**Background**

Farms and spraying contractors with steep, wet or small fields need to treat crops where a tractor can't go. We make farm sprayers and sell them through dealers, who train the operators and do the repairs. We want to add an electric, folding crop-spraying drone that one operator can take out in a farm vehicle. We expect to build 500 a year.

**Goals**

- Carry 16 L (16 kg) of spray liquid and hover for 10 minutes with it.
- Have full thrust of at least 1.6 times the take-off weight.
- Spray up to 4 L/min, with a droplet size that can be changed in flight.
- Fold and unfold by hand, without tools, into a space of 1,550 x 700 x 650 mm. Locking anything may take no more than 100 N.
- Sense obstacles ahead and the height above the crop, and show the pilot the view forward.
- Let a dealer replace a damaged arm with hand tools.
- Cost the dealer about 7,500 euros, with one battery.

**Constraints**

- Mass with battery, without liquid: 25 kg at most.
- The battery is the pack that our dealers stock: 44.4 V, 22 Ah, 6.1 kg, 83 x 183 x 233 mm, with a spring latch at each end of its 183 mm length and a keyway in one side. It must be changed without tools and go in one way round only.
- Protection to IP54. Spray chemicals, washing down, sun and dust are daily conditions.
- It must survive a 3 g landing on level ground with a full tank.
- We have no workshop for laminating composites. Two fitters do the final assembly with hand tools, two aircraft a day.

## Design

**What the field asks of the frame**

I budget 22.1 kg with battery, so take-off mass is 38.1 kg and its weight 374 N. The load cases are:

- Hover: 374 / 4 = 94 N per rotor.
- Full thrust: 180 N per rotor. At 576 mm from the fold, that is 104 N·m.
- Landing: 3 x 374 = 1,122 N. With the centre of mass midway between the rotors, each front foot takes 1,122 x 255 / 449 / 2 = 319 N and each rear foot 242 N.

**Four arms that pass each other**

1. **Four rotors.** Six would leave a chance of landing after a motor failure. They also add two of the dearest units and two more arms to stow. The price speaks for four, but then a failed motor brings the aircraft down. I must ask the buyer whether he takes that risk or pays for six. With four, nobody may be below: the flight controller keeps it inside a mapped, cleared field and away from the pilot. By what distance has still to be worked out from height, speed and the time that it needs to stop the other three motors. Some edges will stay unsprayed.

2. **Propellers of 1,016 mm.** Neighbouring shafts stand 1,051 mm apart fore and aft, which leaves 35 mm between the discs. The blades must fold too, because open propellers, even turned lengthwise, would make the folded aircraft about 1,870 mm long.

3. **Front arms at 353 mm, rear arms at 415 mm.** Folded, all four lie along the sides, and the tubes pass with 62 - 40 = 22 mm between them. At one level, one pair would have to lie outside the other's lock forks, at least 65 mm further out on each side, with a second pattern of corner block. The side beams slope 10.5° to join the two levels, so one corner block and one arm socket serve all four corners.

4. **Carbon arm tubes, 40 x 37 mm, bought by length.** The same tube in aluminium weighs about 290 g instead of 165 g, and we can't laminate our own. At the socket's mouth, 180 N x 510 mm / 1,683 mm³ = 55 MPa.

5. **Two decks at each end.** They lie 62 mm apart and take an arm's moment as a pair of forces: 104 / 0.062 = 1.7 kN. Thrust stretches the floors and squeezes the roofs. The rear roof therefore has no thin strip in front of the battery bay, where it could buckle.

**A fold that can't rattle**

6. **Hinge pin, eye bolt and cam lever.** A screwed collar would be cheaper, but it is slow and can be left half tight. The bolt pulls with 2.6 kN at 66 mm from the hinge pin. The socket bears on a narrow land 25 mm from that pin, so the land carries 2.6 x 66 / 25 = 6.9 kN. It touches from about 19 to 27 mm above and below the axis and begins to open at 6.9 kN x 23² / 27 mm = 135 N·m, against 104. The lever is 85 mm long and should need about 85 N. When open it hangs down, where it is seen.

7. **Stowage.** Folded tubes snap into polyurethane clips on the beams. Only friction holds the folded blades, so a foam holder for each propeller must come in the box, to be put on for the road. It isn't in the model yet.

**Lift**

8. **Direct drive.** A reducer would add mass, oil and wear. The motor is rated at 4.5 N·m against 3.9 in hover, and gives 7.6 N·m for seconds at 2,900 rpm. Thrust passes from the shaft's head into the lower of two 6901 bearings and against a shoulder in the base. Vents in the base and channels in the bell draw air over the windings.

9. **Moulded blades, so far in PA6-GF30.** Laminated carbon blades would be lighter, but would have to be laid up or bought. With 4,000 blades a year, two moulds pay. At 2,900 rpm a blade of about 0.12 kg, centred 0.2 m from the shaft, pulls 0.12 x 0.2 x 304² = 2.2 kN. This sets the eye at 34 mm across and 15 mm thick. The outer section carries its mass near the nose, against flutter.

**Liquid**

10. **Tank between the beams.** It straddles the aircraft's middle, so emptying it hardly shifts the balance. Its shoulder rests on the beams. Four shoulder screws in rubber bushes locate it, and 3 mm beside each boss takes up moulding scatter. Rotational moulding suits 500 tanks a year, because its tools are cheap.

11. **Spinning discs under the rear motors.** Nozzles tie droplet size to pressure; a disc sets it by speed. At 8,000 rpm, 2.5 L/min leaving a 48 mm radius needs 0.042 kg/s x 838 /s x 0.048² m² = 0.08 N·m, the disc motor's rating, before seal friction and air drag. Each atomiser hangs on a damped pivot. A hand lifts it while the rear arm swings over the front one; let go, it sinks clear of the propeller.

**Ground, battery and leads**

12. **Two bent skids of 20 x 1.5 mm tube.** At the front knee, 319 N x 104 mm / 375 mm³ = 88 MPa, and at the rear heel 80 MPa, against a yield of at least 170 MPa for 6063-T6. A crossbar between the front legs carries one radar looking forward and one looking down.

13. **Battery behind the tank.** The pack drops in from above past a key. Its latches catch under steel clips on the roof, and foam pads take out the play. Hover draws 4,500 W, so 10 minutes uses about 750 of 977 Wh. The plug is the main switch.

14. **Leads inside beams and arms.** The battery's 100 A in hover divides between both beams. Each arm has a plug at the fold face, and each rear arm a hose union below it, so an arm comes off complete. The board sits in a sealed tub with a hatch over its fuses. Lift motors have their own signal pairs, separate from the spraying gear.

**Making**

- Beams and crossbeams: sawn 6061-T6 box tube, drilled in jigs.
- Corner blocks, arm sockets, motor mounts, atomiser collars and the radar bracket: lengths of extrusion, which leave the mill little to cut.
- Decks, webs and battery guide: laser-cut 5052-H32; only webs and guide are folded.
- Motor bases, bells and shafts: turned.
- Covers: ASA mouldings, 2 mm thick and drafted.
- Controller cases: die-cast.
- Bought: stators and magnets, bearings, controllers, pump, flowmeter, radars, camera, connectors, springs and standard screws.

**Assembly and service**

1. Pin and bolt the corner blocks to the beams; join both sides to the floors.
2. Fit battery guide, tub, board and pump; pull leads and hoses through the beams.
3. Fit crossbeams, leg webs and roofs, then the rear tray, skids, nose and radars.
4. Build each arm on the bench. Plug it in, pin it and set its lock nut once, with the lever open.
5. Fit electronics, hood and rear cover, then tank, suction hose and battery.

To change an arm, take out the battery and the cover above the arm, free the lock, draw the hinge pin and part the plug and hose. Set the lock nut afresh for the new arm.

**Check against the brief**

- 16 L: to be measured; I estimate 17 L to the brim.
- 10 minutes' hover: met by calculation, with 77 % of the pack, or about 81 % if the aircraft comes out at 23.4 kg; to be flown.
- Thrust 1.6 times weight: 4 x 180 / 374 = 1.9 by estimate; to be tested.
- 4 L/min: not yet shown, even for coarser droplets. The pump is rated at 5. At 8,000 rpm, 2 L/min take 0.064 of a disc motor's 0.08 N·m; whether the rest covers seal friction and air drag has to be measured. At 15,000 rpm a disc manages 1.3 at most, so the finest droplets miss the full flow. Are 2.6 L/min enough for the buyer there? More would need stronger disc motors.
- Folded space: met, at about 1,392 x 606 x 587 mm against 1,550 x 700 x 650, without the foam holders.
- Folding without tools: met. Lock force: about 85 N on an arm's lever and at most 72 N on the battery, both to be tested. An arm's clip holds with about 80 N; the force that snaps the tube in must be measured too. The battery is pressed down on foam pads, which also bear the pack's 60 N. Pads 10 mm thick and 35 wide would take about 125 N to latch, so they are 20 mm thick and 20 wide. If pack and frame are 1.5 mm off, the pads are squeezed by 7.5 mm instead of 6, which takes (125 + 60) x 20 / 35 x 7.5 / 6 - 60 = 72 N.
- Sensing and view: provided by two radars and a camera; range to be tested.
- Arm change with hand tools: met; the steps above need only hexagon keys and spanners.
- Two aircraft a day by two fitters: not shown; the assembly steps must be timed on a first build.
- 25 kg: budget 22.1 kg; the pieces may add up to 23.4 kg. To be weighed.
- Battery: met on the nominal 83 x 183 x 233 mm, but the places of keyway and latches are assumed and must be taken from a pack, and the roof's opening leaves only 0.5 mm at each latch end; to be tried with the dealers' packs.
- IP54, chemicals and sun: to be tested.
- 3 g landing: the skid tube holds by calculation; the whole gear needs a drop test.
- Price: not costed; parts and labour must be added up against the 7,500 euros before release. Shared corner parts, extrusions, moulded blades and the rotationally moulded tank serve it.

The blade is the weakest spot. At full speed the peak stress at its eye is, by estimate, about the fatigue strength of wet nylon. Moisture-conditioned blades must be spun above 2,900 rpm before any flight. As a thrown blade can injure, they must be moulded in dearer carbon-filled nylon, with the eye worked out anew to bear twice the pull in wet fatigue. The spin must then reach 2,900 x √2 = 4,100 rpm, and as often as a blade starts in its life, since a single run says nothing about fatigue.

The model below still has the glass-filled blade, which misses this margin. Blades and flight limits hold up its release.

design.py (build123d, millimetres) builds the pieces and their assembly, and ends with product, the parts list, where each made piece names the folder of its shop programs. Its other words: bodies: what moves as one, the first standing still; joins: how the copies of a body hold; joints: a tree, each at 0 in the pose drawn; stops: copies that meet at the end of a range; cables: drawn only; order: each copy with the way it comes from, and how far; show: about six seconds of the product at work; yearly: how many are made in a year; spec: the ratings, loads, sizes and flows of such a product; drives: what moves each axis; tools: tool points with their payload; balances: it walks, flies, swims or balances; tolerances: datums, sizes and fits that matter, by piece. Part 1 of 5:

FILE: design.py
"""16-litre folding crop-spraying quadcopter. The nose points to -x, the left side to -y."""

import functools
import math
from collections import namedtuple

from build123d import *


# ---- Layout
ARM_ANGLE, ARM_LENGTH = 51, 576  # from the long axis; fold face to motor axis
FRONT_Z, REAR_Z = 353, 415
MID_Z = (FRONT_Z + REAR_Z) / 2
PIN_X, PIN_Y, PIN_AHEAD, PIN_ASIDE, PIN_D = 143, 185, 6.5, 31, 6
FOLD = 180 - ARM_ANGLE  # until the arm lies along the side beam
CORNERS = {"front left": (-1, -1), "front right": (-1, 1), "rear left": (1, -1), "rear right": (1, 1)}
ROTOR_ANGLES = (-39, 39, 38.5, -34)
SIDES = (-1, 1)

# ---- Frame
BEAM_W, BEAM_H, BEAM_WALL, BEAM_Y, BEAM_SLOPE, BEAM_END = 20, 45, 1.5, 141, 10.5, 179
BEAM_SCREWS = [(x, s * z) for x, z in ((130, 9), (169, 14)) for s in SIDES]
BEAM_PINS, BEAM_PIN = (129.5, 171), (5, 10, 2)  # grooved pins that take the shear beside the screws: diameter, length, and how far they stand out
BEAM_WAY, BLOCK_WAY = (149, 28), (24, 7)  # x and diameter of the cable way in the outer wall; diameter and depth of its mouth in the block
GRIP_X, GRIP_Z, GRIP_D = -151, 355.5, 28  # where the leads leave the board's tub for the beams
WEB_T, WEB_H, WEB_X0, WEB_FLANGE, RIVET_D = 2, 50, 139, 21, 4  # the webs lead the rear legs' load into the beams
WEB_RIVETS, FLANGE_RIVETS, FLANGE_RIVET_IN = (147, 159, 171), (-15, 0, 15), 13
LAND, LAND_RELIEF = (1, 11), 0.3  # the socket bears on a strip of the fold face near the pin, which multiplies the lock's pull and draws the hinge tight
BLOCK_H, BLOCK_X0, BLOCK_X1 = 60, 124, BEAM_END + 1
LOBE_FLANK, LOBE_ROOT_R, SOCKET_BEVEL = 20, 1, 3.5  # the catch pin's lobe grows from the fold face at this angle and is rounded at the beam's end; the socket is bevelled to clear it
BLOCK_VOID = [(137, 145), (153, 145), (153, 152), (139, 165), (130, 165), (130, 158), (137, 158)]
KNUCKLE_R, FINGER, FINGER_PITCH, FINGER_PLAY = 6.5, 6.8, 14, 0.25
FINGERS = (-FINGER_PITCH, 0, FINGER_PITCH)
HINGE_BUSH = (PIN_D + 0.04, 8, 6)  # bore, diameter and length; one in each of the socket's fingers
DECK, DECK_X0 = 2, 131
DECK_SCREWS = [(137, 171), (163, 146.5)]
CROSSBEAM_W, CROSSBEAM_L, CROSSBEAM_WALL, CROSSBEAM_WAYS = 25, {-1: 241, 1: 232}, 1.5, (-72, -24, 24, 72)
CROSSBEAM_MITRE = {-1: 0, 1: 14}  # the rear one's ends are cut back from the battery's conduits
CLIP_X, CLIP_W, CLIP_WALL, CLIP_RING, CLIP_MOUTH, CLIP_FOOT, CLIP_SCREWS = 42, 18, 5, 8, 34.5, 44, (-17, 17)

# ---- Arm
TUBE_D, TUBE_WALL, TUBE_START, TUBE_END = 40, 1.5, 5, 16  # the tube starts beyond the fold face, and ends past the motor axis
TUBE_SEAT, TUBE_BOND = TUBE_D + 0.1, TUBE_D + 0.25  # in a clamp; in the socket, with room for the glue
TUBE_WAY_DIP, TUBE_WAY_D = 47, 14  # hose and lead leave the rear tubes through the collar, behind the bracket
SOCKET_L, SOCKET_W, SOCKET_H, SOCKET_R, SOCKET_NOSE, SOCKET_NOSE_D, SOCKET_BOLT = 66, 48, 54, 20, 5, 47, 52
TUBE_SCREW_SEAT, TUBE_KEY_X = 0.5, -4  # screw tips clock the tube in its socket, and the motor mount on the tube
CATCH_B, FORK_X, LOCK_OPEN = -35, (24, 44), 30  # an eye bolt swings from the catch pin into a fork on the socket
LOCK_SWING = {-1: 43, 1: 38}  # until the front lever lies against the leg, and the rear bolt against the cover
LOCK_M, LOCK_L, LOCK_THREAD, LOCK_EYE = 6, 90, 18, (14, 7)  # DIN 444 form B, with that standard's length of thread
CAM_R, CAM_THROW, CAM_OVER, LEVER_OPEN = 13, 3, 8, 100  # the lever's cam closes so many degrees past its dead centre
LEVER_L, LEVER_W, LEVER_T, LEVER_SLOT, LEVER_KNEE, LEVER_DROOP, LEVER_BACK = 85, 21, 6, 13, 56, 6, 20
BARREL_D, BARREL_PLAY, BARREL_FLAT = 14, 0.1, 5.5  # the cam turns on it; the springs bear on its flat
SADDLE_R, SADDLE_T, SADDLE_H, SADDLE_CONE = 23, 3, 5, (14, 1.2)  # the cam runs in its hollow, and its cone lies in a countersink of the fork
LOCK_SPRINGS = (6.2, 12.5, 5.75)  # bore, diameter and fitted length of the stack
RECEPTACLE_M, RECEPTACLE_L, RECEPTACLE_SEAT, RECEPTACLE_NOSE = 16, 9, (18, 0.6), (14, 11)  # it sits in the block's fold face, and lies open when the arm is folded
ARM_PLUG_D, ARM_PLUG_X = 17, (3, 28)
UNION_D, UNION_X, UNION_Z = 10, (-16, 4), 14.8  # the rear arms' hoses part below the plug

# ---- Propulsion unit: x along the arm from the motor axis, z from the tube's axis
MOUNT_X0, MOUNT_X1, MOUNT_R, MOUNT_TOP, MOUNT_W = -46, 48, 22.5, 23, 46
LUG_W, LUG_Z, LUG_END, SLIT, CLAMP_Z, CLAMP_XS = 14, -34, 28, 2, -28, (-32, 14)
RAIL_X0, RAIL_W, RAIL_Z, RAIL_CUT = -36, 22, -36.5, 4
MOUNT_FLUTES, FLUTE_D, FLUTE_Y, FLUTE_TOP = (-26, 21), 8, 25.7, 8
MOUNT_WAY_X, MOUNT_WAY_D, LAMP_SCREW_X = 26, 16, 39
MOTOR_SCREWS = [(x, y) for x in (-15, 15) for y in (-18.5, 18.5)]
CASE_X0, CASE_X1, CASE_W, CASE_CORNER, CASE_WALL, LID = -86, 46, 55, 5, 2, 1.5
CASE_Z0, CASE_Z1, CASE_STEP_Z, CASE_STEP_X, CASE_RAMP_X = MOUNT_TOP + LID, 44, 55, -64, -46
LID_SCREWS = [(-81, y) for y in (-13, 13)]
PHASE_X, PHASE_D, PHASE_NOSE, PHASE_HEAD = -28, 16, (14, 6), (19, 7)  # a sealed plug in the motor's base meets the controller's socket as the base is bolted on
BASE_DRAINS, LID_DRAINS = [(x, s * 32) for x in (-13, 13) for s in SIDES], [(-60, s * 21) for s in SIDES]
MOTOR_D, BASE_FOOT_D, BASE_RIM_Z, BASE_FLOOR_Z, BASE_VENTS, VENT_W, VENT_R = 104, 80, 52, 47, 24, 5, (43, 47.5)
BASE_POCKET_R, BELL_POCKET, BELL_ROOF = 38.5, (24, 38), 84
FAN_W, FAN_END = 8, 51  # channels under the bell's roof fling the cooling air out through its notches
POST_D, STATOR_D, STATOR_Z0, STATOR_Z1, STATOR_SLOTS = 32, 96, 56, 76, 36
BEARING, BEARING_ZS, SHAFT_D = (12, 24, 6), (47, 72), 12.005  # 6901 on a k5 shaft; the lower seat is M6, the upper H7
BEARING_SPRING = (20.4, 23.6, 1.2)  # it lifts the upper outer ring, and so preloads both bearings
SHAFT_WASHER, STATOR_BOND = (6.4, 18, 1.6), 0.05
RING_Z0, RING_Z1, RING_BORE, BELL_TOP, BELL_BOSS_Z, BELL_NOTCHES = 53, 81, 97, 86, 87, 18
HUB_T, HUB_TOP_T, HUB_W, HUB_END_R, HUB_EYE_D, HUB_TOP_EYE_D, BLADE_PIVOT = 8, 4, 40, 14, 19, 10, 37
HUB_SCREWS, SPACER_D = [(15.5, 0), (0, 14), (-15.5, 0), (0, -14)], 7  # two spacers stand 1 mm off the blades' eyes, and end their folding
HUB_PILOT, SPACER_SEAT = 2.5, 1.5  # the bell's spigot centres the hub plate, and the spacers stand in counterbores
EYE_R, EYE_T, EYE_TAPER, WASHER_T, BLADE_FLANGE = 17, 15, 11.5, 0.5, (26, 2)  # the eye carries the blade's whole pull, and is fuller in glass-filled nylon than it would be in carbon-filled
EYE_CORE_D, EYE_CORE_R, EYE_CORES, EYE_CORE_PITCH = 2, 12, 8, 34  # holes round the heel core the eye's thick ring
BLADE_SLEEVE_D = 12
WAVE_WASHER_H = 1  # fitted height of the wave washer under the eye; it takes up the stack's scatter and the nylon's swelling
HUB_GAP = WAVE_WASHER_H + EYE_T + WASHER_T
BLADE_Z, HUB_TOP_Z = BELL_BOSS_Z + HUB_T + WAVE_WASHER_H + EYE_T / 2, BELL_BOSS_Z + HUB_T + HUB_GAP
BLADE_FOLD = 180 + EYE_TAPER - math.degrees(math.asin((EYE_R + SPACER_D / 2) / (BLADE_PIVOT - HUB_SCREWS[0][0])))
BLADE_NECK, BLADE_DRAFT, BLADE_HEEL = 14, 1, EYE_R - 0.5  # the heel is a flat for the gate
BLADE_NECK_Y = (EYE_R - BLADE_NECK * math.sin(math.radians(EYE_TAPER))) / math.cos(math.radians(EYE_TAPER))  # the eye's flanks run in to the neck on tangents
GROOVE_W, GROOVE_TOP, GROOVE_END = 2.8, 3, 95  # grooves core the root from below, keep 4 mm off the bore, and run out in its skin
GROOVES = [(-7.4, 9, -2.9), (0, 10.5, -1.4), (7.4, 9, 0)]  # y, x of the start, z of the floor at the end
# from the pivot: x, y of the leading and trailing edge, z of both, thickness, and thickness at the edges; a 40 inch propeller
BLADE_ROWS = [(BLADE_NECK, BLADE_NECK_Y, -BLADE_NECK_Y, 0, 0, EYE_T, EYE_T), (32, 13.3, -14, 0.5, -0.8, 12, 6), (55, 15.5, -20, 3, -4, 8, 2), (90, 22, -38, 6, -11, 5.8, 1.2),
              (138, 26, -50, 8, -17, 5, 1), (195, 25, -45, 6, -13, 4.5, 1), (260, 22, -39, 4.5, -10, 4.5, 0.8), (330, 19, -32, 3.5, -7, 4.5, 0.8),
              (400, 14, -24, 2, -5, 3.8, 0.8), (450, 8, -18, 0.5, -3.5, 2.4, 0.8), (471, 0, -13, -1, -2.5, 1.4, 0.8)]
# places along the chord, and the share of the thickness there in the root and in the aerofoil, whose mass lies near its nose so that it doesn't flutter
BLADE_SHAPE = [(0, 0, 0), (0.04, 0.42, 0.7), (0.14, 0.82, 1), (0.32, 1, 1), (0.55, 0.86, 0.3), (0.8, 0.46, 0.05), (1, 0, 0)]
ROOT_CAMBER, AEROFOIL_CAMBER, BLADE_BLEND = 0.045, 0.025, (90, 260)  # of the chord; between these two rows the root's section turns into the aerofoil's
LAMP_R, LAMP_L, LAMP_SPIGOT, LAMP_TAB_W, LAMP_TAB_Z, LAMP_RIBS, LAMP_BOARD_D, LAMP_BOARD_Z = 22, 20, 14, 24, -37, 8, 33, 1
LAMP_FACE_R, LENS_PITCH, LENS_ROWS, LENS_H = 10.5, 4.5, 4, 0.5  # a grid of small lenses spreads the light

# ---- Atomiser: o outward and z up from the bracket's pivot
COLLAR_X, COLLAR_L, COLLAR_PAD, COLLAR_PAD_H = -72, 36, 36, 34
BRACKET_T, BRACKET_WALL, BRACKET_HEAD_R, STEM_W, STOW = 16, 3, 18, 17, 85
STOP_R, STOP_RIB, STOP_PIN, TILT_PIN = 10.5, 5, (6, 16, 6), (4, 45, 5)  # grooved pins: diameter, length, and how far they stand out
PIVOT_SCREW, PIVOT_SPRING = (6, 20, 5, 9.5), (6.2, 10, 1)  # a shoulder screw sets the wave spring that damps the bracket
STEM_FLANGE, EDGE_RIBS = (46, -30, 3), 9  # the flange's width, underside and thickness
HEAD_RING = (11, 2, 0.6)  # radius, width and depth of the groove round the pivot
KNEE, ELBOW, FLARE, WRIST, WRIST_R, TILT = (0, -58), (41, -95), (68, -148), (28, -175), 8, 35
HEAD_O, HEAD_Z, HEAD_R, HEAD_H, HEAD_WALL = 62, -190, 20, 29, 2.5  # the top of the finned sleeve is the head's origin
FINS, FIN_T, FIN_GAP, FIN_D, SLEEVE_D, SLEEVE_FLOOR = 8, 1.5, 3, 48, 39, 3
SLEEVE_L = FINS * FIN_T + (FINS - 1) * FIN_GAP
SPINNER_D, SPINNER_SHAFT_D, SPINNER_SCREWS, HEAD_SCREWS = 28, 5, (-8, 8), (-16.7, 16.7)
FOOT_H, PORT_X, FEED_X, PORT_ZS, PORT_MS = 13, HEAD_R + 2.5, 31, (10, -41), (6, 5)
DISC_Z, DISC_H, DISC_TOP_D, DISC_D, DISC_GROOVES = -50, 10, 80, 96, 24

# ---- Landing gear
SKID_D, SKID_WALL, SKID_Y, SKID_LEAN, LEG_RAKE, HEEL_R = 20, 1.5, 169, 11, 20.5, 48
SKID_R = 44  # the tightest bend that the tube bears
FOOT_D, FOOT_L, FOOT_XS = 36, 100, (-194, 255)
SKID_KNEE, SKID_HEEL = (-298, 69), 379  # x and height in the skid's plane
SKID_RUN = [(-265, 0), (-128, 0), (-55, 87), (108, 87), (187, 0)]
LEG_SOCKET_D, LEG_SOCKET_L, LEG_SOCKET_HEAD, LEG_SCREWS, LEG_CROSS_SCREWS = 26, 64, 22, (-4, 9), (36, 55)
LEG_SPACER_D = 8  # they stand in both walls of a crossbeam
SPOT_D, SPOT_FACE = 10, 1.2  # flat seats for cross screws and their nuts
CROSSBAR_Z, TEE_R, TEE_L, TEE_BRANCH, TEE_GAP, TEE_BOSS_H = 183, 13, 46, 30, 0.6, 7
RADAR_TILT, RADAR_BRACKET_L, RADAR_SEAT, RADAR_SCREWS, ALTIMETER_SCREWS = 14, 46, -19, (32, 44), [(23, -14), (23, 14)]

# ---- Covers
COVER_WALL, DRAFT = 2, 1.5
HOOD_PLAN = [(-349, 57), (-319, 83), (-257, 122), (-218, 140), (-201, 147), (-151, 191), (-143, 194.5), (-131, 191)]
HOOD_SEAM = [(-380, 322), (-347, 322), (-318, 356), (-256, 366), (-218, 376), (-207, 385.5), (-100, 385.5)]
# x, height of the spine, of the valley beside it, then y and z of the ridge, the flank and the wing
HOOD_ROWS = [(-356, 347, 347, (56, 346), (90, 335), (200, 300)), (-328, 380, 379.5, (60, 378), (95, 362), (200, 322)),
             (-285, 411, 408, (65, 407), (105, 381), (200, 342)), (-241, 441, 434, (68, 435), (122, 389), (200, 366)),
             (-197, 468, 457, (70, 461), (130, 406), (200, 381)), (-152, 489, 477, (72, 482), (135, 425), (200, 393)),
             (-124, 497, 485, (72, 490), (138, 429), (200, 397))]
HOOD_SCREWS = [(x, s * y) for x, y in ((-333, 50), (-250, 98)) for s in SIDES]
NOSE_LIP, NOSE_CHIN, NOSE_CHEEK, NOSE_JAW, NOSE_WING = (-348, 57, 322), (-338, 50, 271), (-256, 121, 366), (-242, 111, 285), (-218, 139, 376)
NOSE_SCREWS = [(x, s * y) for x, y in ((-312, 40), (-256, 76)) for s in SIDES]
CAMERA_Z, CAMERA_SCREWS, CAMERA_LAMPS = 288, (-22, 22), (-33, 33)
TAIL_PLAN = [(129, 191), (143, 194.5), (151, 191), (201, 147), (216, 142), (258, 128), (303, 90)]
TAIL_TOP, TAIL_SKIRT_X = 478, 216
TAIL_SCREWS = [(x, s * y) for x, y in ((165, 112), (280, 40)) for s in SIDES]
TRAY_PLAN, TRAY_DEPTH = [(134, 133), (200, 132), (252, 122), (290, 84)], 15
TRAY_SCREWS = [(x, s * y) for x, y in ((166, 118), (268, 40)) for s in SIDES]

# ---- Battery bay
BAY_X0, BAY_X1, BAY_W, PACK_H = 132, 216, 184, 233  # the pack's latches stand above the tail cover
BAY_KEY = (40, 8, 4)  # y, width and depth of the key that lets the pack in one way round only
GUIDE_X, GUIDE_L, GUIDE_T, GUIDE_R, GUIDE_Z, GUIDE_FLANGE = 167, 70, 1.5, 1.5, 251, 22
GUIDE_SLOT_W, GUIDE_SLOT_PITCH, GUIDE_SLOTS = 11, 23.5, [(270, 321), (328, 374)]
GUIDE_SCREWS = [(x, s * 107) for x in (-18, 18) for s in SIDES]
PLUG_AT, PLUG_SIZE, PLUG_SCREWS, PLUG_POLES = (269, -76), (24, 46), (-18, 18), (-8, 8)
PLUG_NOSE, BACKSHELL = (16, 34, 14), (16, 22, 25)  # the live plug's nose, and the potted shell under the socket
PACK_LEADS, PACK_PLAY, PACK_BARB, PACK_TONGUE = (-12, 1), 0.5, 3.5, (24, 0.8, 60)  # the tongue's width, thickness and length up to its barb
PAD_SIZE, PAD_SQUEEZED, PAD_Y = (65, 20, 20), 14, 72  # two pads beside the guide's walls lift the pack against its barbs with 46 N, and take up 1.5 mm either way
STRIKE_L, STRIKE_W, STRIKE_T = 30, 8, 0.5  # stainless clips on the bay's edges take the barbs' wear
CONDUIT, CONDUIT_WALL, CONDUIT_R = (8.6, 16), 0.6, (38, 60)  # it sheathes each pair of battery leads from the socket far into the beam
CONDUIT_Y, CONDUIT_ABOVE, CONDUIT_XS, CLIP_PEG_D = 127, 13.1, (-80, 186), 5  # its lane in the beam, and where that starts and ends

# ---- Tank and plumbing
TANK_WALL, TANK_TOP, TANK_FLOOR, TANK_FRONT, TANK_BACK, TANK_Y, TANK_WAIST = 3, 530, 213, -128, 124, 149, 115
TANK_TOP_R, TANK_EDGE_R, SHOULDER_R, SPOUT_R, PANEL_H = 24, 12, 6, 4.5, 3
NECK_AT, NECK_LEAN, NECK_D, NECK_PITCH = (1, 76, 570), 10, 108, 5  # the middle of the neck's rim
CAP_D, CAP_H, CAP_WALL, CAP_GRIPS, CAP_GASKET, VENT_D = 116, 34, 3, 8, 2, 6
OUTLET_X, OUTLET_D, OUTLET_Z, OUTLET_BORE, NUT_H, NUT_RIBS, NUT_GASKET = -21, 35, 190, 20, 24, 12, 2
GASKET_T, FOAM_T, GASKET_GRIP, THREAD_PLAY, STRAINER_FLANGE = 2.5, 3, 0.04, 1.7, 22.5
CAP_BORE, NUT_BORE = NECK_D + THREAD_PLAY, OUTLET_D + THREAD_PLAY  # to the roots of moulded buttress threads, whose ridges are listed but not drawn
HOSE_D, HOSE_Z, HOSE_X, LINE_D = 8, 158, -121, 6
TANK_SCREW_X, BOSS_D, BOSS_STEM_D = 70, 26, 16  # along the beams; the bosses are spin-welded to the tank
BOSS_T = 3  # their faces stay 3 mm from the beams, for a tank that is 1% wide or narrow
TANK_BUSH, TANK_SCREW_WAY = (13, 20, 2.5), 11  # hole, and flange's diameter and thickness: the screws float in rubber, and the tank's weight stays on its shoulder
LEVEL_AT = (34, 230)
PUMP_AT = (-178, 0, 272)
PUMP_FOOT, PUMP_STUDS = 3, [(x, y) for x in (-38, 38) for y in (-28, 28)]
METER_AT, METER_SCREWS = (-270, 0, 264), (-10, 10)

# ---- Electronics
BOARD_X, BOARD_SIZE, BOARD_T, BOARD_POST, BOARD_STUD = -164.5, (56, 150), 2, 6, 10
BOARD_SCREWS = [(x, y) for x in (-18, 18) for y in (-70, 70)]
BOARD_INLETS, TERMINAL_H = [(9, 24), (18.5, 10)], 6  # on each side: the screw terminals for the battery's plus and minus
BOARD_ARMS = [[(-22, 61), (-14, 49)], [(-6, 61), (2, 49)]]  # on each side: those for the front and the rear arm's plus and minus
PIN_PITCH, PIN_HOLE, INLET_PINS, ARM_PINS = 2.54, 1.5, 5, 3  # each terminal is pressed in on a square field of so many rows of pins
OUTLET_ROW, BOARD_OUTLETS = -23.5, {"left disc": -30, "module": -10, "pump": 10, "right disc": 30}  # x, and y of each fused socket
TUB_SIZE, TUB_R, TUB_WALL, TUB_DRAFT = (65, 239), 5, 2, 1  # the roof closes it
STRIP_W, STRIP_SQUEEZED = 6, 2
TUB_H = BLOCK_H - STRIP_SQUEEZED
FLOOR_GRIP, SMALL_GRIP_D = (-178, 96), 14
WALL_GRIP_YS, WALL_GRIP_Z = (CROSSBEAM_WAYS[0], *CROSSBEAM_WAYS[2:]), 360  # the thin leads leave the tub forward, through the crossbeam
HATCH_X, HATCH_WAY, HATCH_SIZE, HATCH_T, HATCH_GASKET = -167.5, (49, 160), (67, 180), 1.5, (1.5, 1.2)  # over the fuses and terminals; its gasket free and squeezed
HATCH_STUDS = [*((s * 29.5, y) for s in SIDES for y in (-60, 0, 60)), *((0, s * 85) for s in SIDES)]
ANTENNA_SPOTS, ANTENNA_FOOT, ANTENNA_H = [(-280, -16), (287, -50)], (20, 9), 34  # one hangs in the nose and one stands in the tail, each behind plastic only
COMPASS_X, COMPASS_FOOT, COMPASS_SIZE = -302, (12, 28, 30), (40, 46, 26)  # the foot's offset, diameter and height

X, Y, Z = Vector(1, 0, 0), Vector(0, 1, 0), Vector(0, 0, 1)
PITCH = {2.5: 0.45, 3: 0.5, 4: 0.7, 5: 0.8, 6: 1, 10: 1, 12: 1, 16: 1}  # M10, M12 and M16 are fine
CLINCH = {3: (4.2, 6.3, 1.5), 4: (5.4, 7.9, 2)}  # self-clinching nuts: hole, body and height
Drilled = namedtuple("Drilled", "at along d depth tap thread ream sink flat", defaults=(0, 0, 0, 0, False))


def sin(angle):
    return math.sin(math.radians(angle))


def cos(angle):
    return math.cos(math.radians(angle))


def tan(angle):
    return math.tan(math.radians(angle))


def point(place, *p):
    return (place * Pos(*p)).position


def way(place, v):
    return point(place, v) - place.position


def facing(p, z):
    return Plane(Vector(p), z_dir=z).location


def arm_z(sx):
    return FRONT_Z if sx < 0 else REAR_Z


def deck_z(sx, upper):
    """The underside of a deck."""
    return arm_z(sx) + (BLOCK_H / 2 if upper else -BLOCK_H / 2 - DECK)


HINGE = Pos(PIN_X, PIN_Y) * Rot(0, 0, ARM_ANGLE) * Pos(-PIN_AHEAD, -PIN_ASIDE)  # the middle of a fold face: x along the arm, y toward the pin
CATCH = point(HINGE, 0, CATCH_B)
BEAM = Pos(0, 0, MID_Z) * Rot(0, -BEAM_SLOPE, 0)
SHOULDER_Z = MID_Z + BEAM_H / 2 / cos(BEAM_SLOPE)
NECK = Pos(NECK_AT) * Rot(-NECK_LEAN, 0, 0)


def skid_at(sy):
    """x along the aircraft, y up the skid's leaning plane."""
    return Plane((0, sy * SKID_Y, FOOT_D / 2), x_dir=X, z_dir=X.cross(Vector(0, -sy * sin(SKID_LEAN), cos(SKID_LEAN)))).location


def leg_point(sx, z):
    """The point of a leg's axis at a height, in the skid's plane."""
    x, up = SKID_KNEE if sx < 0 else (SKID_HEEL, 0)
    rise = (z - FOOT_D / 2) / cos(SKID_LEAN)
    return Vector(x - sx * (rise - up) * tan(LEG_RAKE), rise)


def leg_way(sx):
    return Vector(-sx * sin(LEG_RAKE), cos(LEG_RAKE))


def leg_top(sx, sy):
    """Under the deck, with x the way that the leg splays."""
    up = way(skid_at(sy), leg_way(sx))
    return Plane(point(skid_at(sy), leg_point(sx, deck_z(sx, False))), x_dir=(-up.X, -up.Y, 0), z_dir=Z).location


LEG_SPLAY = way(skid_at(1), leg_way(1)).get_angle(Z)
TEE_ANGLE = way(skid_at(1), leg_way(-1)).get_angle(-Y)
CROSSBAR = point(skid_at(1), leg_point(-1, CROSSBAR_Z))


def crossbeam_x(sx):
    return point(leg_top(sx, 1), sum(LEG_SCREWS) / 2, 0).X


def leg_screws(sx):
    return [point(leg_top(sx, sy), x, 0) for sy in SIDES for x in LEG_SCREWS]


# ---- Plain shapes and holes


def face(points, plane=Plane.XY):
    return Face(Wire.make_polygon([plane.from_local_coords(tuple(p)) for p in points]))


def rod(d, a, b, d2=None):
    a, b = Vector(a), Vector(b)
    plane = Plane(a, z_dir=b - a)
    return Solid.make_cone(d / 2, d2 / 2, (b - a).length, plane) if d2 else Solid.make_cylinder(d / 2, (b - a).length, plane)


def post(d, x, y, z0, z1, draft=0):
    """An upright rod that narrows from z0 to z1 by its draft."""
    return rod(d, (x, y, z0), (x, y, z1), d - 2 * abs(z1 - z0) * tan(draft) if draft else None)


def box(x0, x1, y0, y1, z0, z1):
    return Solid.make_box(x1 - x0, y1 - y0, z1 - z0, Plane((x0, y0, z0)))


def turned(*profile):
    """(radius, z) points about the z axis."""
    return Solid.revolve(face(profile, Plane.XZ), 360, Axis.Z)


def ring(bore, d, z0, z1):
    return turned(*oblong(bore / 2, d / 2, z0, z1))


def both_sides(half):
    """An anticlockwise outline from its +y half, which runs toward +x."""
    return [(x, -y) for x, y in half] + list(half)[::-1]


def inset(outline, by):
    """An anticlockwise outline moved inward."""
    points, out = [Vector(p) for p in outline], []
    for a, b, c in zip(points[-1:] + points, points, points[1:] + points[:1]):
        m, n = Z.cross((b - a).normalized()), Z.cross((c - b).normalized())
        out.append(tuple(b + (m + n) * (by / (1 + m.dot(n))))[:2])
    return out


def drafted(outline, z0, z1, draft=DRAFT, wall=0):
    """A prism on an anticlockwise outline, which narrows from z0 to z1."""
    ends = [(z0, wall), (z1, wall + abs(z1 - z0) * tan(draft))]
    return Solid.make_loft([face(inset(outline, by), Plane.XY.offset(z)).outer_wire() for z, by in ends], ruled=True)


def oblong(x0, x1, y0, y1, corner=0):
    if not corner:
        return [(x0, y0), (x1, y0), (x1, y1), (x0, y1)]
    c = corner
    return [(x0 + c, y0), (x1 - c, y0), (x1, y0 + c), (x1, y1 - c), (x1 - c, y1), (x0 + c, y1), (x0, y1 - c), (x0, y0 + c)]


def facet(a, b, c, inside):
    """The plane through three points, as a point and its outward normal."""
    a, b, c = Vector(a), Vector(b), Vector(c)
    n = (b - a).cross(c - a).normalized()
    return a, n if n.dot(a - Vector(inside)) > 0 else -n


def faceted(facets, wall=0):
    """What lies inside all these planes and their mirror images in y."""
    solid = box(-420, 420, -260, 260, 150, 620)
    for p, n in facets:
        p, n = Vector(p), Vector(n).normalized()
        for s in SIDES if abs(n.Y) > 1e-6 else (1,):
            m = Vector(n.X, s * n.Y, n.Z)
            solid = solid.split(Plane(Vector(p.X, s * p.Y, p.Z) - m * wall, z_dir=m), Keep.BOTTOM)
    return solid


def slab(line, z):
    """All between an (x, z) line and the height z, right across the aircraft."""
    return Solid.extrude(face([*line, (line[-1][0], z), (line[0][0], z)], Plane.XZ.offset(300)), Y * 600)


def tapped(at, along, m, thread, depth=None):
    """A tapped hole; depth is given where it runs through or must stop short."""
    return Drilled(at, along, round((m - PITCH[m]) * 20) / 20, depth or thread + 3 * PITCH[m], m, thread)


def holes(drilled):
    """The room that drills, taps, reamers and countersinks leave."""
    out = []
    for h in drilled:
        r = (h.ream or h.d) / 2
        top = [(h.sink / 2, 0.01), (h.sink / 2, 0), (r, r - h.sink / 2)] if h.sink else [(r, 0.01)]
        top = [(h.tap / 2, 0.01), (h.tap / 2, -h.thread), (r, -h.thread)] if h.tap else top
        tip = 0 if h.flat else r / tan(59)
        out.append(turned((0, 0.01), *top, (r, -h.depth), (0, -h.depth - tip)).moved(facing(h.at, -Vector(h.along))))
    return out


def around(count, shape, start=0):
    return [shape.rotate(Axis.Z, start + 360 * k / count) for k in range(count)]


# ---- Covers


@functools.cache
def hood_roof():
    wires = []
    for x, spine, valley, *flank in HOOD_ROWS:
        half = [(20, spine), (36, valley), *flank, (flank[-1][0], 280)]
        wires.append(face([(-y, z) for y, z in half[::-1]] + half, Plane.YZ.offset(x)).outer_wire())
    return Solid.make_loft(wires)


@functools.cache
def hood_body(wall=0):
    """The hood's skin, or the room that far inside it. The brow leans back for draft."""
    return drafted(both_sides(HOOD_PLAN), 310, 510, 1, wall - 0.8) & hood_roof().translate(Z * -1.3 * wall)


def wells(spots, seat, end):
    """Screw wells that stand on a deck at the height seat: their outsides, their insides and the screw holes."""
    up = math.copysign(1, end - seat)
    return ([post(10.6, x, y, seat, end, -1) for x, y in spots], [post(7, x, y, seat + up * COVER_WALL, end + up, -1) for x, y in spots],
            [post(3.4, x, y, seat - up, seat + up * 3) for x, y in spots])


HOOD_WELLS = (HOOD_SCREWS, deck_z(-1, False) + DECK, 430)


def make_hood():
    outside, inside, screws = wells(*HOOD_WELLS)
    with BuildPart() as hood:
        add(hood_body().cut(slab(HOOD_SEAM, 200)))
        add(hood_body(COVER_WALL), mode=Mode.SUBTRACT)
        add([well & hood_body(COVER_WALL / 2) for well in outside])
        add(inside + screws, mode=Mode.SUBTRACT)
    return hood.part


NOSE_INSIDE = (-290, 0, 320)
NOSE_FRONT = facet(NOSE_LIP, NOSE_CHIN, (NOSE_LIP[0], 0, NOSE_LIP[2]), NOSE_INSIDE)
NOSE_FLOOR = facet(NOSE_CHIN, NOSE_JAW, (NOSE_JAW[0], 0, NOSE_JAW[2]), NOSE_INSIDE)
NOSE_WELLS = (NOSE_SCREWS, deck_z(-1, False), 260)


def on_facet(plane, p, along):
    """Where the line from p meets a facet."""
    return Vector(p) + along * ((plane[0] - Vector(p)).dot(plane[1]) / along.dot(plane[1]))


CAMERA = Plane(on_facet(NOSE_FRONT, (0, 0, CAMERA_Z), X), x_dir=Y, z_dir=NOSE_FRONT[1]).location
METER = Plane(on_facet(NOSE_FLOOR, METER_AT, Z), x_dir=Y.cross(NOSE_FLOOR[1]), z_dir=NOSE_FLOOR[1]).location
NOSE_WAYS = [(-284, s * 44) for s in SIDES]


@functools.cache
def nose_body(wall=0):
    return faceted([NOSE_FRONT, NOSE_FLOOR, facet(NOSE_LIP, NOSE_CHEEK, NOSE_JAW, NOSE_INSIDE), facet(NOSE_CHEEK, NOSE_JAW, NOSE_WING, NOSE_INSIDE),
                    (NOSE_JAW, (cos(22), 0, -sin(22))), ((0, 0, 420), Z), ((NOSE_LIP[0] + 0.5, 0, NOSE_LIP[2]), (-1, 0, -0.018))], wall)


def nose_rim():
    """All above the nose: the hood's side of the seam, and the notch that the deck passes through."""
    notch = drafted(oblong(NOSE_JAW[0] + 6, -150, -125.5, 125.5), deck_z(-1, False) - 0.5, 430, -3.5)
    return slab([(x, z - 0.3) for x, z in HOOD_SEAM[:5]] + [(NOSE_WING[0] + 4, 315), (-150, 315)], 600).fuse(notch)


def nose_holes():
    camera = [Drilled(point(CAMERA, x, 0), -NOSE_FRONT[1], d, 4) for x, d in [(0, 10), *((x, 3.4) for x in CAMERA_SCREWS)]]
    meter = [Drilled(point(METER, x, 0), -NOSE_FLOOR[1], d, 4) for x, d in [(0, 8), *((x, 3.4) for x in METER_SCREWS)]]
    return camera + meter + [Drilled(on_facet(NOSE_FLOOR, (x, y, 0), Z), -NOSE_FLOOR[1], 14, 4) for x, y in NOSE_WAYS]


def make_nose(drilled=True):
    outside, inside, screws = wells(*NOSE_WELLS)
    with BuildPart() as nose:
        add(nose_body())
        add([nose_body(COVER_WALL), nose_rim()], mode=Mode.SUBTRACT)
        add([well & nose_body(COVER_WALL / 2) for well in outside])
        add(inside + screws + (holes(nose_holes()) if drilled else []), mode=Mode.SUBTRACT)
    return nose.part


TAIL_SEAM = [(100, deck_z(1, True) + DECK + 0.5), (TAIL_SKIRT_X, deck_z(1, True) + DECK + 0.5), (TAIL_SKIRT_X + 4, deck_z(1, False)), (340, deck_z(1, False))]
TAIL_WELLS = (TAIL_SCREWS, deck_z(1, True) + DECK, 490)


@functools.cache
def tail_body(wall=0):
    roof = faceted([((0, 0, TAIL_TOP), Z), ((220, 0, TAIL_TOP), (sin(7), 0, cos(7))), ((0, 104, TAIL_TOP), (0, sin(14), cos(14))),
                    facet((215, 104, TAIL_TOP), (258, 128, 459), (303, 60, 467), (200, 0, 400))], wall)
    return drafted(both_sides(TAIL_PLAN), 370, 500, 1, wall - 1.2) & roof


def tail_openings():
    (x, y), (l, w) = PLUG_AT, PLUG_SIZE
    return [drafted(oblong(100, BAY_X1 + 0.5, -BAY_W / 2 - 0.5, BAY_W / 2 + 0.5), 440, 500, -3.5),
            drafted(oblong(x - l / 2 - 0.5, x + l / 2 + 0.5, y - w / 2 - 0.5, y + w / 2 + 0.5, 1.5), 455, 500, -3.5)]


def make_tail_cover():
    outside, inside, screws = wells(*TAIL_WELLS)
    with BuildPart() as cover:
        add(tail_body().cut(slab(TAIL_SEAM, 200)))
        add(tail_body(COVER_WALL), mode=Mode.SUBTRACT)
        add([well & tail_body(COVER_WALL / 2) for well in outside])
        add(inside + screws + tail_openings(), mode=Mode.SUBTRACT)
    return cover.part


TRAY_WELLS = (TRAY_SCREWS, deck_z(1, False), deck_z(1, False) - TRAY_DEPTH)


def tray_body(wall=0):
    top, plan, lip = deck_z(1, False), both_sides(TRAY_PLAN), 2
    rows = ((top + bool(wall), wall), (top - lip + wall / 5, wall + 0.05), (top - TRAY_DEPTH + wall, 6 + 0.7 * wall))
    return Solid.make_loft([face(inset(plan, by), Plane.XY.offset(z)).outer_wire() for z, by in rows], ruled=True)


def tray_openings():
    top = deck_z(1, False)
    legs = [point(leg_top(1, sy), 4, 0) for sy in SIDES]
    return [drafted(oblong(100, BAY_X1 + 1, -BAY_W / 2 - 4, BAY_W / 2 + 4), top + 2, top - 20, -3.5), *(post(40, p.X, p.Y, top + 2, top - 20, -3.5) for p in legs)]


def make_tail_tray():
    outside, inside, screws = wells(*TRAY_WELLS)
    with BuildPart() as tray:
        add(tray_body())
        add(tray_body(COVER_WALL), mode=Mode.SUBTRACT)
        add(outside)
        add(inside + screws + tray_openings(), mode=Mode.SUBTRACT)
    return tray.part


# ---- Tank

TANK_INSIDE = (0, 0, 380)
TANK_FACE = (Vector(-122, 0, 380), Vector(-1, 0, -0.07).normalized())
TANK_CHIN = (Vector(-113, 0, 246), Vector(-cos(45), 0, -sin(45)))
TANK_CHEEK = [(-112, 96, 235), (-109, 112, 335), (-119, 40, 335)]  # a facet on each front corner, which runs out above the chin
TANK_PANELS = [[(-99, 258), (-1, 258), (-1, 420), (-99, 402)], [(9, 258), (46, 258), (88, 385), (88, 436), (9, 422)]]  # raised, to stiffen the sides
BEAM_TOP = Plane(BEAM).offset(BEAM_H / 2)


def rounded(radius, facets):
    return faceted(facets, radius).offset_3d(None, radius)


def spout(d, length):
    stub = post(d, 0, 0, -length, 0)
    return stub.fillet(SPOUT_R, [stub.edges().sort_by(Axis.Z)[-1]])


@functools.cache
def tank_body():
    """The tank's skin: a wide top that rests on the beams, a waist between them, the neck and the outlet."""
    top = rounded(TANK_TOP_R, [((0, 0, TANK_TOP), Z), ((0, 0, 350), -Z), ((0, TANK_Y, SHOULDER_Z), (0, 1, 0.02)), ((TANK_FRONT, 0, 380), (-1, 0, 0.02)),
                   ((TANK_BACK, 0, 430), (1, 0, 0.02)), ((0, TANK_Y, 464), (0, cos(40), sin(40))), ((TANK_FRONT + 2, 0, 508), (-1, 0, 1)),
                   ((TANK_BACK - 1, 0, 500), (1, 0, 1)), ((-92, TANK_Y, 390), (-1, 1, 0.03)), ((96, TANK_Y, 425), (1, 1, 0.03))])
    low = rounded(TANK_EDGE_R, [((0, 0, 480), Z), ((0, 0, TANK_FLOOR), -Z), ((0, TANK_WAIST - PANEL_H, 0), Y), TANK_FACE,
                   ((119, 0, 425), (1, 0, -0.01)), ((20, 0, TANK_FLOOR), (sin(11), 0, -cos(11))), ((0, 50, TANK_FLOOR), (0, sin(6), -cos(6))),
                   facet((106, 118, 380), (62, 117, 235), (117, 93, 235), TANK_INSIDE), facet(*TANK_CHEEK, TANK_INSIDE), TANK_CHIN])
    ends = ((TANK_WAIST - PANEL_H - 1, -1), (TANK_WAIST, PANEL_H))
    panels = [Solid.make_loft([face(inset(outline, by), Plane.XZ.offset(s * y)).outer_wire() for y, by in ends], ruled=True) for outline in TANK_PANELS for s in SIDES]
    spouts = spout(NECK_D, 85).moved(NECK), spout(OUTLET_D, 40).moved(facing((OUTLET_X, 0, OUTLET_Z), -Z))
    top = top.split(BEAM_TOP, Keep.TOP)
    top = top.fillet(SHOULDER_R, top.faces().sort_by(Axis.Z)[0].edges())
    return low.split(BEAM_TOP.offset(15), Keep.BOTTOM).fuse(*panels, top, *spouts).clean()


def tank_room():
    return tank_body().offset_3d(None, -TANK_WALL, kind=Kind.ARC)


MOUTH_D = NECK_D - 20
LEVEL_BOSS = facing(on_facet(TANK_CHIN, (0, *LEVEL_AT), X), TANK_CHIN[1])
TANK_BOSSES = [facing(point(BEAM, sx * TANK_SCREW_X, sy * TANK_WAIST), Y * sy) for sy in SIDES for sx in SIDES]
TANK_HOLES = [Drilled((OUTLET_X, 0, OUTLET_Z), Z, OUTLET_BORE, 6), *(Drilled(boss.position, way(boss, -Z), BOSS_STEM_D, 6) for boss in [LEVEL_BOSS, *TANK_BOSSES]),
              Drilled(NECK.position, way(NECK, -Z), MOUTH_D, 6, flat=True)]


def make_tank():
    with BuildPart() as tank:
        add(tank_body())
        add(tank_room(), mode=Mode.SUBTRACT)
        add(holes(TANK_HOLES), mode=Mode.SUBTRACT)
    return tank.part

def make_tank_cap():
    """z = 0 is the face that the gasket lies on."""
    r, low = CAP_D / 2, CAP_WALL - CAP_H
    with BuildPart() as cap:
        add(turned((0, CAP_WALL), (r - 2, CAP_WALL), (r - 0.4, CAP_WALL - 1.5), (r + 0.3, -16), (r - 0.1, low), (CAP_BORE / 2 + 0.3, low), (CAP_BORE / 2, 0), (0, 0)))
        band = turned((r - 1.5, 1), (r + 1.2, 1), (r + 1.6, -16), (r - 1.5, -16))
        add([band & grip for grip in around(CAP_GRIPS, drafted(oblong(50, 65, -13, 13), -17, 2, 1))])
        add(around(4, drafted(oblong(r - 2.5, r + 3.4, -1.8, 1.8), -16, CAP_WALL + 4, 1), 45))
        add(post(VENT_D, 0, 0, -1, CAP_WALL + 1), mode=Mode.SUBTRACT)
    return cap.part


def flat_gasket(seat, bore, thickness):
    """It sticks in its seat; rubber is squeezed by a fifth, foam by a third."""
    with BuildPart() as gasket:
        with BuildSketch():
            Circle(seat / 2 + GASKET_GRIP)
            Circle(bore / 2, mode=Mode.SUBTRACT)
        extrude(amount=thickness)
    return gasket.part


def make_cap_gasket():
    return flat_gasket(CAP_BORE, MOUTH_D, FOAM_T)


def make_outlet_gasket():
    return flat_gasket(NUT_BORE, STRAINER_FLANGE + 0.5, GASKET_T)


NUT_FLOOR, NUT_BOSS = 3, 8
NUT_HOLES = [Drilled((0, 0, -NUT_BOSS), Z, 10.2, NUT_BOSS + 1)]


def make_outlet_nut(drilled=True):
    """z = 0 is the face that the gasket lies on."""
    r, top = NUT_BORE / 2, NUT_H - NUT_FLOOR
    with BuildPart() as nut:
        add(turned((4, -NUT_BOSS), (7.5, -NUT_BOSS), (7.8, -NUT_FLOOR), (r + 1.5, -NUT_FLOOR), (r + 2.7, -NUT_FLOOR + 1.2), (r + 3.2, top), (r + 0.2, top), (r, 0), (4.1, 0)))
        add(around(NUT_RIBS, drafted(oblong(r + 1.5, r + 4.8, -1.5, 1.5), top, -1, 1)))
        if drilled:
            add(holes(NUT_HOLES), mode=Mode.SUBTRACT)
    return nut.part


# ---- Propeller


def blade_skins(x, lead, trail, z_lead, z_trail, thick, land):
    """Points on the top and the underside of a cambered section; its edges are lands, drafted from their middles."""
    blend = min(1, max(0, (x - BLADE_BLEND[0]) / (BLADE_BLEND[1] - BLADE_BLEND[0])))
    camber = (ROOT_CAMBER + (AEROFOIL_CAMBER - ROOT_CAMBER) * blend) * (lead - trail) * min(1, (x - BLADE_NECK) / 70)
    back = land / 2 * tan(BLADE_DRAFT) / cos(EYE_TAPER)
    shape = [(t, root + (aerofoil - root) * blend) for t, root, aerofoil in BLADE_SHAPE]
    return [[Vector(x, lead - back + (trail - lead + 2 * back) * t, z_lead + (z_trail - z_lead) * t + 4 * camber * t * (1 - t) + side * (land + (thick - land) * full) / 2)
             for t, full in shape] for side in (1, -1)]


def blade_section(*row):
    x, lead, trail, z_lead, z_trail = row[:5]
    (top, under), nose, tail = blade_skins(*row), (x, lead, z_lead), (x, trail, z_trail)
    skins = [Edge.make_spline(points, parameters=[0, 0.07, 0.18, 0.35, 0.57, 0.8, 1]) for points in (top, under)]
    return Wire([skins[0], Edge.make_line(top[-1], tail), Edge.make_line(tail, under[-1]), skins[1], Edge.make_line(under[0], nose), Edge.make_line(nose, top[0])])


def blade_groove(y, x, z_end):
    with BuildPart() as groove:
        with BuildSketch(Plane.XY.offset(EYE_T / 2)):
            with Locations(((x + GROOVE_END) / 2, y)):
                SlotOverall(GROOVE_END - x, GROOVE_W)
        extrude(amount=-EYE_T - 3, taper=-BLADE_DRAFT)
        split(bisect_by=Plane((x, 0, GROOVE_TOP), z_dir=Vector(GROOVE_END - x, 0, z_end - GROOVE_TOP).cross(Y)), keep=Keep.BOTTOM)
    return groove.part


def make_blade_ccw():
    """z = 0 is the middle of the eye; it leads toward +y. The neck flows into the aerofoil without a step. Blades are weighed, and paired within 0.3 g."""
    with BuildPart() as blade:
        with BuildSketch():
            with BuildLine():
                eye = CenterArc((0, 0), EYE_R, 90 - EYE_TAPER, 180 + 2 * EYE_TAPER)
                Polyline(eye @ 1, *((BLADE_NECK + 1, s * (BLADE_NECK_Y - tan(EYE_TAPER))) for s in SIDES), eye @ 0)
            make_face()
            split(bisect_by=Plane.YZ.offset(-BLADE_HEEL))
        extrude(amount=EYE_T / 2, both=True, taper=BLADE_DRAFT)
        split(bisect_by=Plane.YZ.offset(BLADE_NECK), keep=Keep.BOTTOM)
        add(Solid.make_loft([blade_section(*row) for row in BLADE_ROWS]))
        add([post(BLADE_SLEEVE_D + 0.2, 0, 0, -EYE_T, EYE_T), *(blade_groove(*groove) for groove in GROOVES)], mode=Mode.SUBTRACT)
        with PolarLocations(EYE_CORE_R, EYE_CORES, 180 - (EYE_CORES - 1) * EYE_CORE_PITCH / 2, EYE_CORES * EYE_CORE_PITCH):
            Hole(EYE_CORE_D / 2)
    return blade.part


def make_blade_cw():
    with BuildPart() as blade:
        add(make_blade_ccw())
        mirror(about=Plane.XZ, mode=Mode.REPLACE)
    return blade.part


# ---- Landing gear


def skid_corners():
    """The skid's centre line in its plane: each corner with its radius."""
    front, rear = (leg_point(sx, deck_z(sx, False)) - leg_way(sx) * LEG_SOCKET_HEAD for sx in SIDES)
    return [(front, 0), *((Vector(p), SKID_R) for p in [SKID_KNEE, *SKID_RUN]), (Vector(SKID_HEEL, 0), HEEL_R), (rear, 0)]


def bent_line(corners):
    edges, here = [], corners[0][0]
    for (a, _), (b, r), (c, _) in zip(corners, corners[1:], corners[2:]):
        u, v = (b - a).normalized(), (c - b).normalized()
        reach = r * tan(u.get_angle(v) / 2)
        edges += [Edge.make_line(here, b - u * reach), Edge.make_tangent_arc(b - u * reach, u, b + v * reach)]
        here = b + v * reach
    return Wire([*edges, Edge.make_line(here, corners[-1][0])])


def skid_holes(sy):
    across = Vector(cos(LEG_SPLAY), 0, sin(LEG_SPLAY))
    ways = [(sx, way(skid_at(sy).inverse() * leg_top(sx, sy), across)) for sx in SIDES]
    return [Drilled(leg_point(sx, deck_z(sx, False)) - leg_way(sx) * s - out * SKID_D / 2, out, 4.5, SKID_D + 1) for sx, out in ways for s in LEG_CROSS_SCREWS]


def skid_bent(sy):
    line = bent_line(skid_corners())
    with BuildPart() as skid:
        with BuildSketch(Plane(line @ 0, z_dir=line % 0)):
            Circle(SKID_D / 2)
            Circle(SKID_D / 2 - SKID_WALL, mode=Mode.SUBTRACT)
        sweep(path=line)
        add(holes(skid_holes(sy)), mode=Mode.SUBTRACT)
    return skid.part


def make_left_skid():
    return skid_bent(-1)


def make_right_skid():
    return skid_bent(1)


def make_foot():
    r, bore, end = FOOT_D / 2, SKID_D / 2 - 0.3, FOOT_L / 2
    with BuildPart() as foot:
        add(turned((bore, 10 - end), (bore + 1.2, -end), (r, -end), (r, end), (bore + 1.2, end), (bore, end - 10)))
        fillet([e for e in foot.edges().filter_by(GeomType.CIRCLE) if e.radius > r - 1], 5)
    return foot.part


LEG_AXIS = Vector(sin(LEG_SPLAY), 0, -cos(LEG_SPLAY))
LEG_ACROSS = Vector(cos(LEG_SPLAY), 0, sin(LEG_SPLAY))
LEG_SOCKET_HOLES = [Drilled(LEG_AXIS * LEG_SOCKET_L, -LEG_AXIS, SKID_D + 0.2, LEG_SOCKET_L - LEG_SOCKET_HEAD, sink=SKID_D + 1.4, flat=True),
                    *(tapped((x, 0, 0), -Z, 5, 12) for x in LEG_SCREWS),
                    *(Drilled(LEG_AXIS * s - LEG_ACROSS * LEG_SOCKET_D / 2, LEG_ACROSS, 4.5, LEG_SOCKET_D + 1) for s in LEG_CROSS_SCREWS)]
LEG_SOCKET_SEATS = [Drilled(LEG_AXIS * s + LEG_ACROSS * side * LEG_SOCKET_D / 2, LEG_ACROSS * -side, SPOT_D, SPOT_FACE, flat=True) for s in LEG_CROSS_SCREWS for side in SIDES]


def make_leg_socket():
    """z = 0 is the face under the deck; the leg splays toward +x."""
    with BuildPart() as socket:
        add(rod(LEG_SOCKET_D, LEG_AXIS * -10, LEG_AXIS * LEG_SOCKET_L))
        split(bisect_by=Plane.XY, keep=Keep.BOTTOM)
        add(holes(LEG_SOCKET_HOLES + LEG_SOCKET_SEATS), mode=Mode.SUBTRACT)
    return socket.part


TEE_WAY = Vector(sin(TEE_ANGLE), cos(TEE_ANGLE))
TEE_SCREWS = [TEE_WAY * 16.5 + Y * s * 16.5 for s in SIDES]


def tee_half(screw_d):
    """The leg runs along y, the crossbar toward +x; z = 0 is the plane of both axes."""
    with BuildPart() as half:
        add([rod(2 * TEE_R, Y * -TEE_L / 2, Y * TEE_L / 2), rod(2 * TEE_R - 0.6, (0, 0, 0), TEE_WAY * TEE_BRANCH)])
        add([post(9.5, p.X, p.Y, 0, TEE_BOSS_H, 1) for p in TEE_SCREWS])
        split(bisect_by=Plane.XY.offset(TEE_GAP / 2))
        add([rod(SKID_D, Y * -TEE_L, Y * TEE_L), rod(SKID_D - 0.02, (0, 0, 0), TEE_WAY * TEE_L)], mode=Mode.SUBTRACT)
        add([post(screw_d, p.X, p.Y, -1, TEE_R) for p in TEE_SCREWS], mode=Mode.SUBTRACT)
    return half.part


def make_tee_cap():
    return tee_half(3.2)


def make_tee_saddle():
    with BuildPart() as saddle:
        add(tee_half(2.4))
        mirror(about=Plane.XY, mode=Mode.REPLACE)
    return saddle.part


CROSSBAR_L = 2 * round(CROSSBAR.Y - 13)


def make_crossbar():
    with BuildPart() as bar:
        with BuildSketch(Plane.XZ):
            Circle(SKID_D / 2)
            Circle(SKID_D / 2 - SKID_WALL, mode=Mode.SUBTRACT)
        extrude(amount=CROSSBAR_L / 2, both=True)
    return bar.part


RADAR = Plane((RADAR_SEAT, 0, 0), x_dir=Y, z_dir=(-cos(RADAR_TILT), 0, sin(RADAR_TILT))).location  # y runs down the seat
RADAR_FOOT_Z, RADAR_WALL, RADAR_CLAMP_Z = -20, 3, 18


def radar_bracket_section():
    """x along the aircraft, y up, about the crossbar."""
    r, seat = SKID_D / 2, lambda up, back=0: tuple(point(RADAR, 0, -up, -back))[::2]
    with BuildSketch() as section:
        Circle(r + RADAR_WALL)
        add(face(oblong(RADAR_SEAT - 4, 32, RADAR_FOOT_Z, RADAR_FOOT_Z + RADAR_WALL)))
        add(face(oblong(-2, 2, RADAR_FOOT_Z + 1, -r)))
        add(face(oblong(-LUG_W / 2, LUG_W / 2, r - 2, RADAR_CLAMP_Z + 5)))
        add(face([seat(-19), seat(-18.5, RADAR_WALL), seat(50, RADAR_WALL), seat(50)]))
        add(face(oblong(RADAR_SEAT + 4, r + 2, r - 0.5, r - 0.5 + RADAR_WALL)))
        Circle(r + 0.05, mode=Mode.SUBTRACT)
    return section.sketch.face()


def clamp_holes(at, along):
    """Clear through the near lug, tapped through the far one."""
    at, lug = Vector(at), (LUG_W - SLIT) / 2
    return [tapped(at - along * LUG_W / 2, along, 4, LUG_W + 1.5, LUG_W + 2), Drilled(at - along * LUG_W / 2, along, 4.5, lug + 0.3)]


def radar_bracket_holes():
    return [*clamp_holes((0, 0, RADAR_CLAMP_Z), -X), *(Drilled(point(RADAR, 0, -up), way(RADAR, -Z), 4.5, RADAR_WALL + 0.5) for up in RADAR_SCREWS),
            *(Drilled((x, y, RADAR_FOOT_Z), Z, 4.5, RADAR_WALL + 0.5) for x, y in ALTIMETER_SCREWS)]


def make_radar_bracket():
    with BuildPart() as bracket:
        extrude(Plane.XZ * radar_bracket_section(), amount=RADAR_BRACKET_L / 2, both=True)
        add([box(-SLIT / 2, SLIT / 2, -RADAR_BRACKET_L, RADAR_BRACKET_L, 0, RADAR_CLAMP_Z + 6), *holes(radar_bracket_holes())], mode=Mode.SUBTRACT)
    return bracket.part


# ---- Frame behind the covers


def on_beam(x, z):
    """A place given from the middle of the aircraft and the arm's height, in the beam's own x and z."""
    p = point(BEAM.inverse(), x, 0, arm_z(x) + z)
    return p.X, p.Z


def clip_at(sx, sy):
    """x outward from the beam's face, y from the clip's foot toward its cradle."""
    return Plane((sx * CLIP_X, sy * BEAM_Y, MID_Z + sx * CLIP_X * tan(BEAM_SLOPE)), x_dir=(0, sy, 0), z_dir=Vector(0, sy, 0).cross(Z * sx)).location


def beam_holes(sy):
    spots = [on_beam(sx * x, z) for sx in SIDES for x, z in BEAM_SCREWS]
    clips = [point(BEAM.inverse() * clip_at(sx, 1), 0, y) for sx in SIDES for y in CLIP_SCREWS]
    outer = [(5.5, *p) for p in spots] + [(BEAM_WAY[1], sx * BEAM_WAY[0] / cos(BEAM_SLOPE), 0) for sx in SIDES] + [(4.5, p.X, p.Z) for p in clips]
    outer += [(TANK_SCREW_WAY, sx * TANK_SCREW_X, 0) for sx in SIDES]
    inner = [(10, *p) for p in spots] + [(GRIP_D + 2, *on_beam(GRIP_X, GRIP_Z - FRONT_Z))] + [(8, p.X, p.Z) for p in clips]
    inner += [(RIVET_D + 0.1, *on_beam(x, 0)) for x in WEB_RIVETS] + [(TANK_BUSH[0], sx * TANK_SCREW_X, 0) for sx in SIDES]
    pins = [Drilled((x, sy * BEAM_W / 2, z), Y * -sy, 4.8, BEAM_WALL + 2, ream=BEAM_PIN[0] + 0.05) for x, z in (on_beam(sx * x, 0) for sx in SIDES for x in BEAM_PINS)]
    return pins + [Drilled((x, s * BEAM_W / 2, z), Y * -s, d, BEAM_WALL + 1) for s, wall in ((sy, outer), (-sy, inner)) for d, x, z in wall]


def side_beam(sy):
    with BuildPart() as beam:
        with BuildSketch(Plane.YZ):
            Rectangle(BEAM_W, BEAM_H)
            Rectangle(BEAM_W - 2 * BEAM_WALL, BEAM_H - 2 * BEAM_WALL, mode=Mode.SUBTRACT)
        extrude(amount=BEAM_END + 20, both=True)
        add(box(-BEAM_END, BEAM_END, -50, 50, 0, 800).moved(BEAM.inverse()), mode=Mode.INTERSECT)
        add(holes(beam_holes(sy)), mode=Mode.SUBTRACT)
    return beam.part


def make_left_beam():
    return side_beam(-1)


def make_right_beam():
    return side_beam(1)


def in_hinge(x, y, z=0):
    return point(HINGE.inverse(), x, y, z)
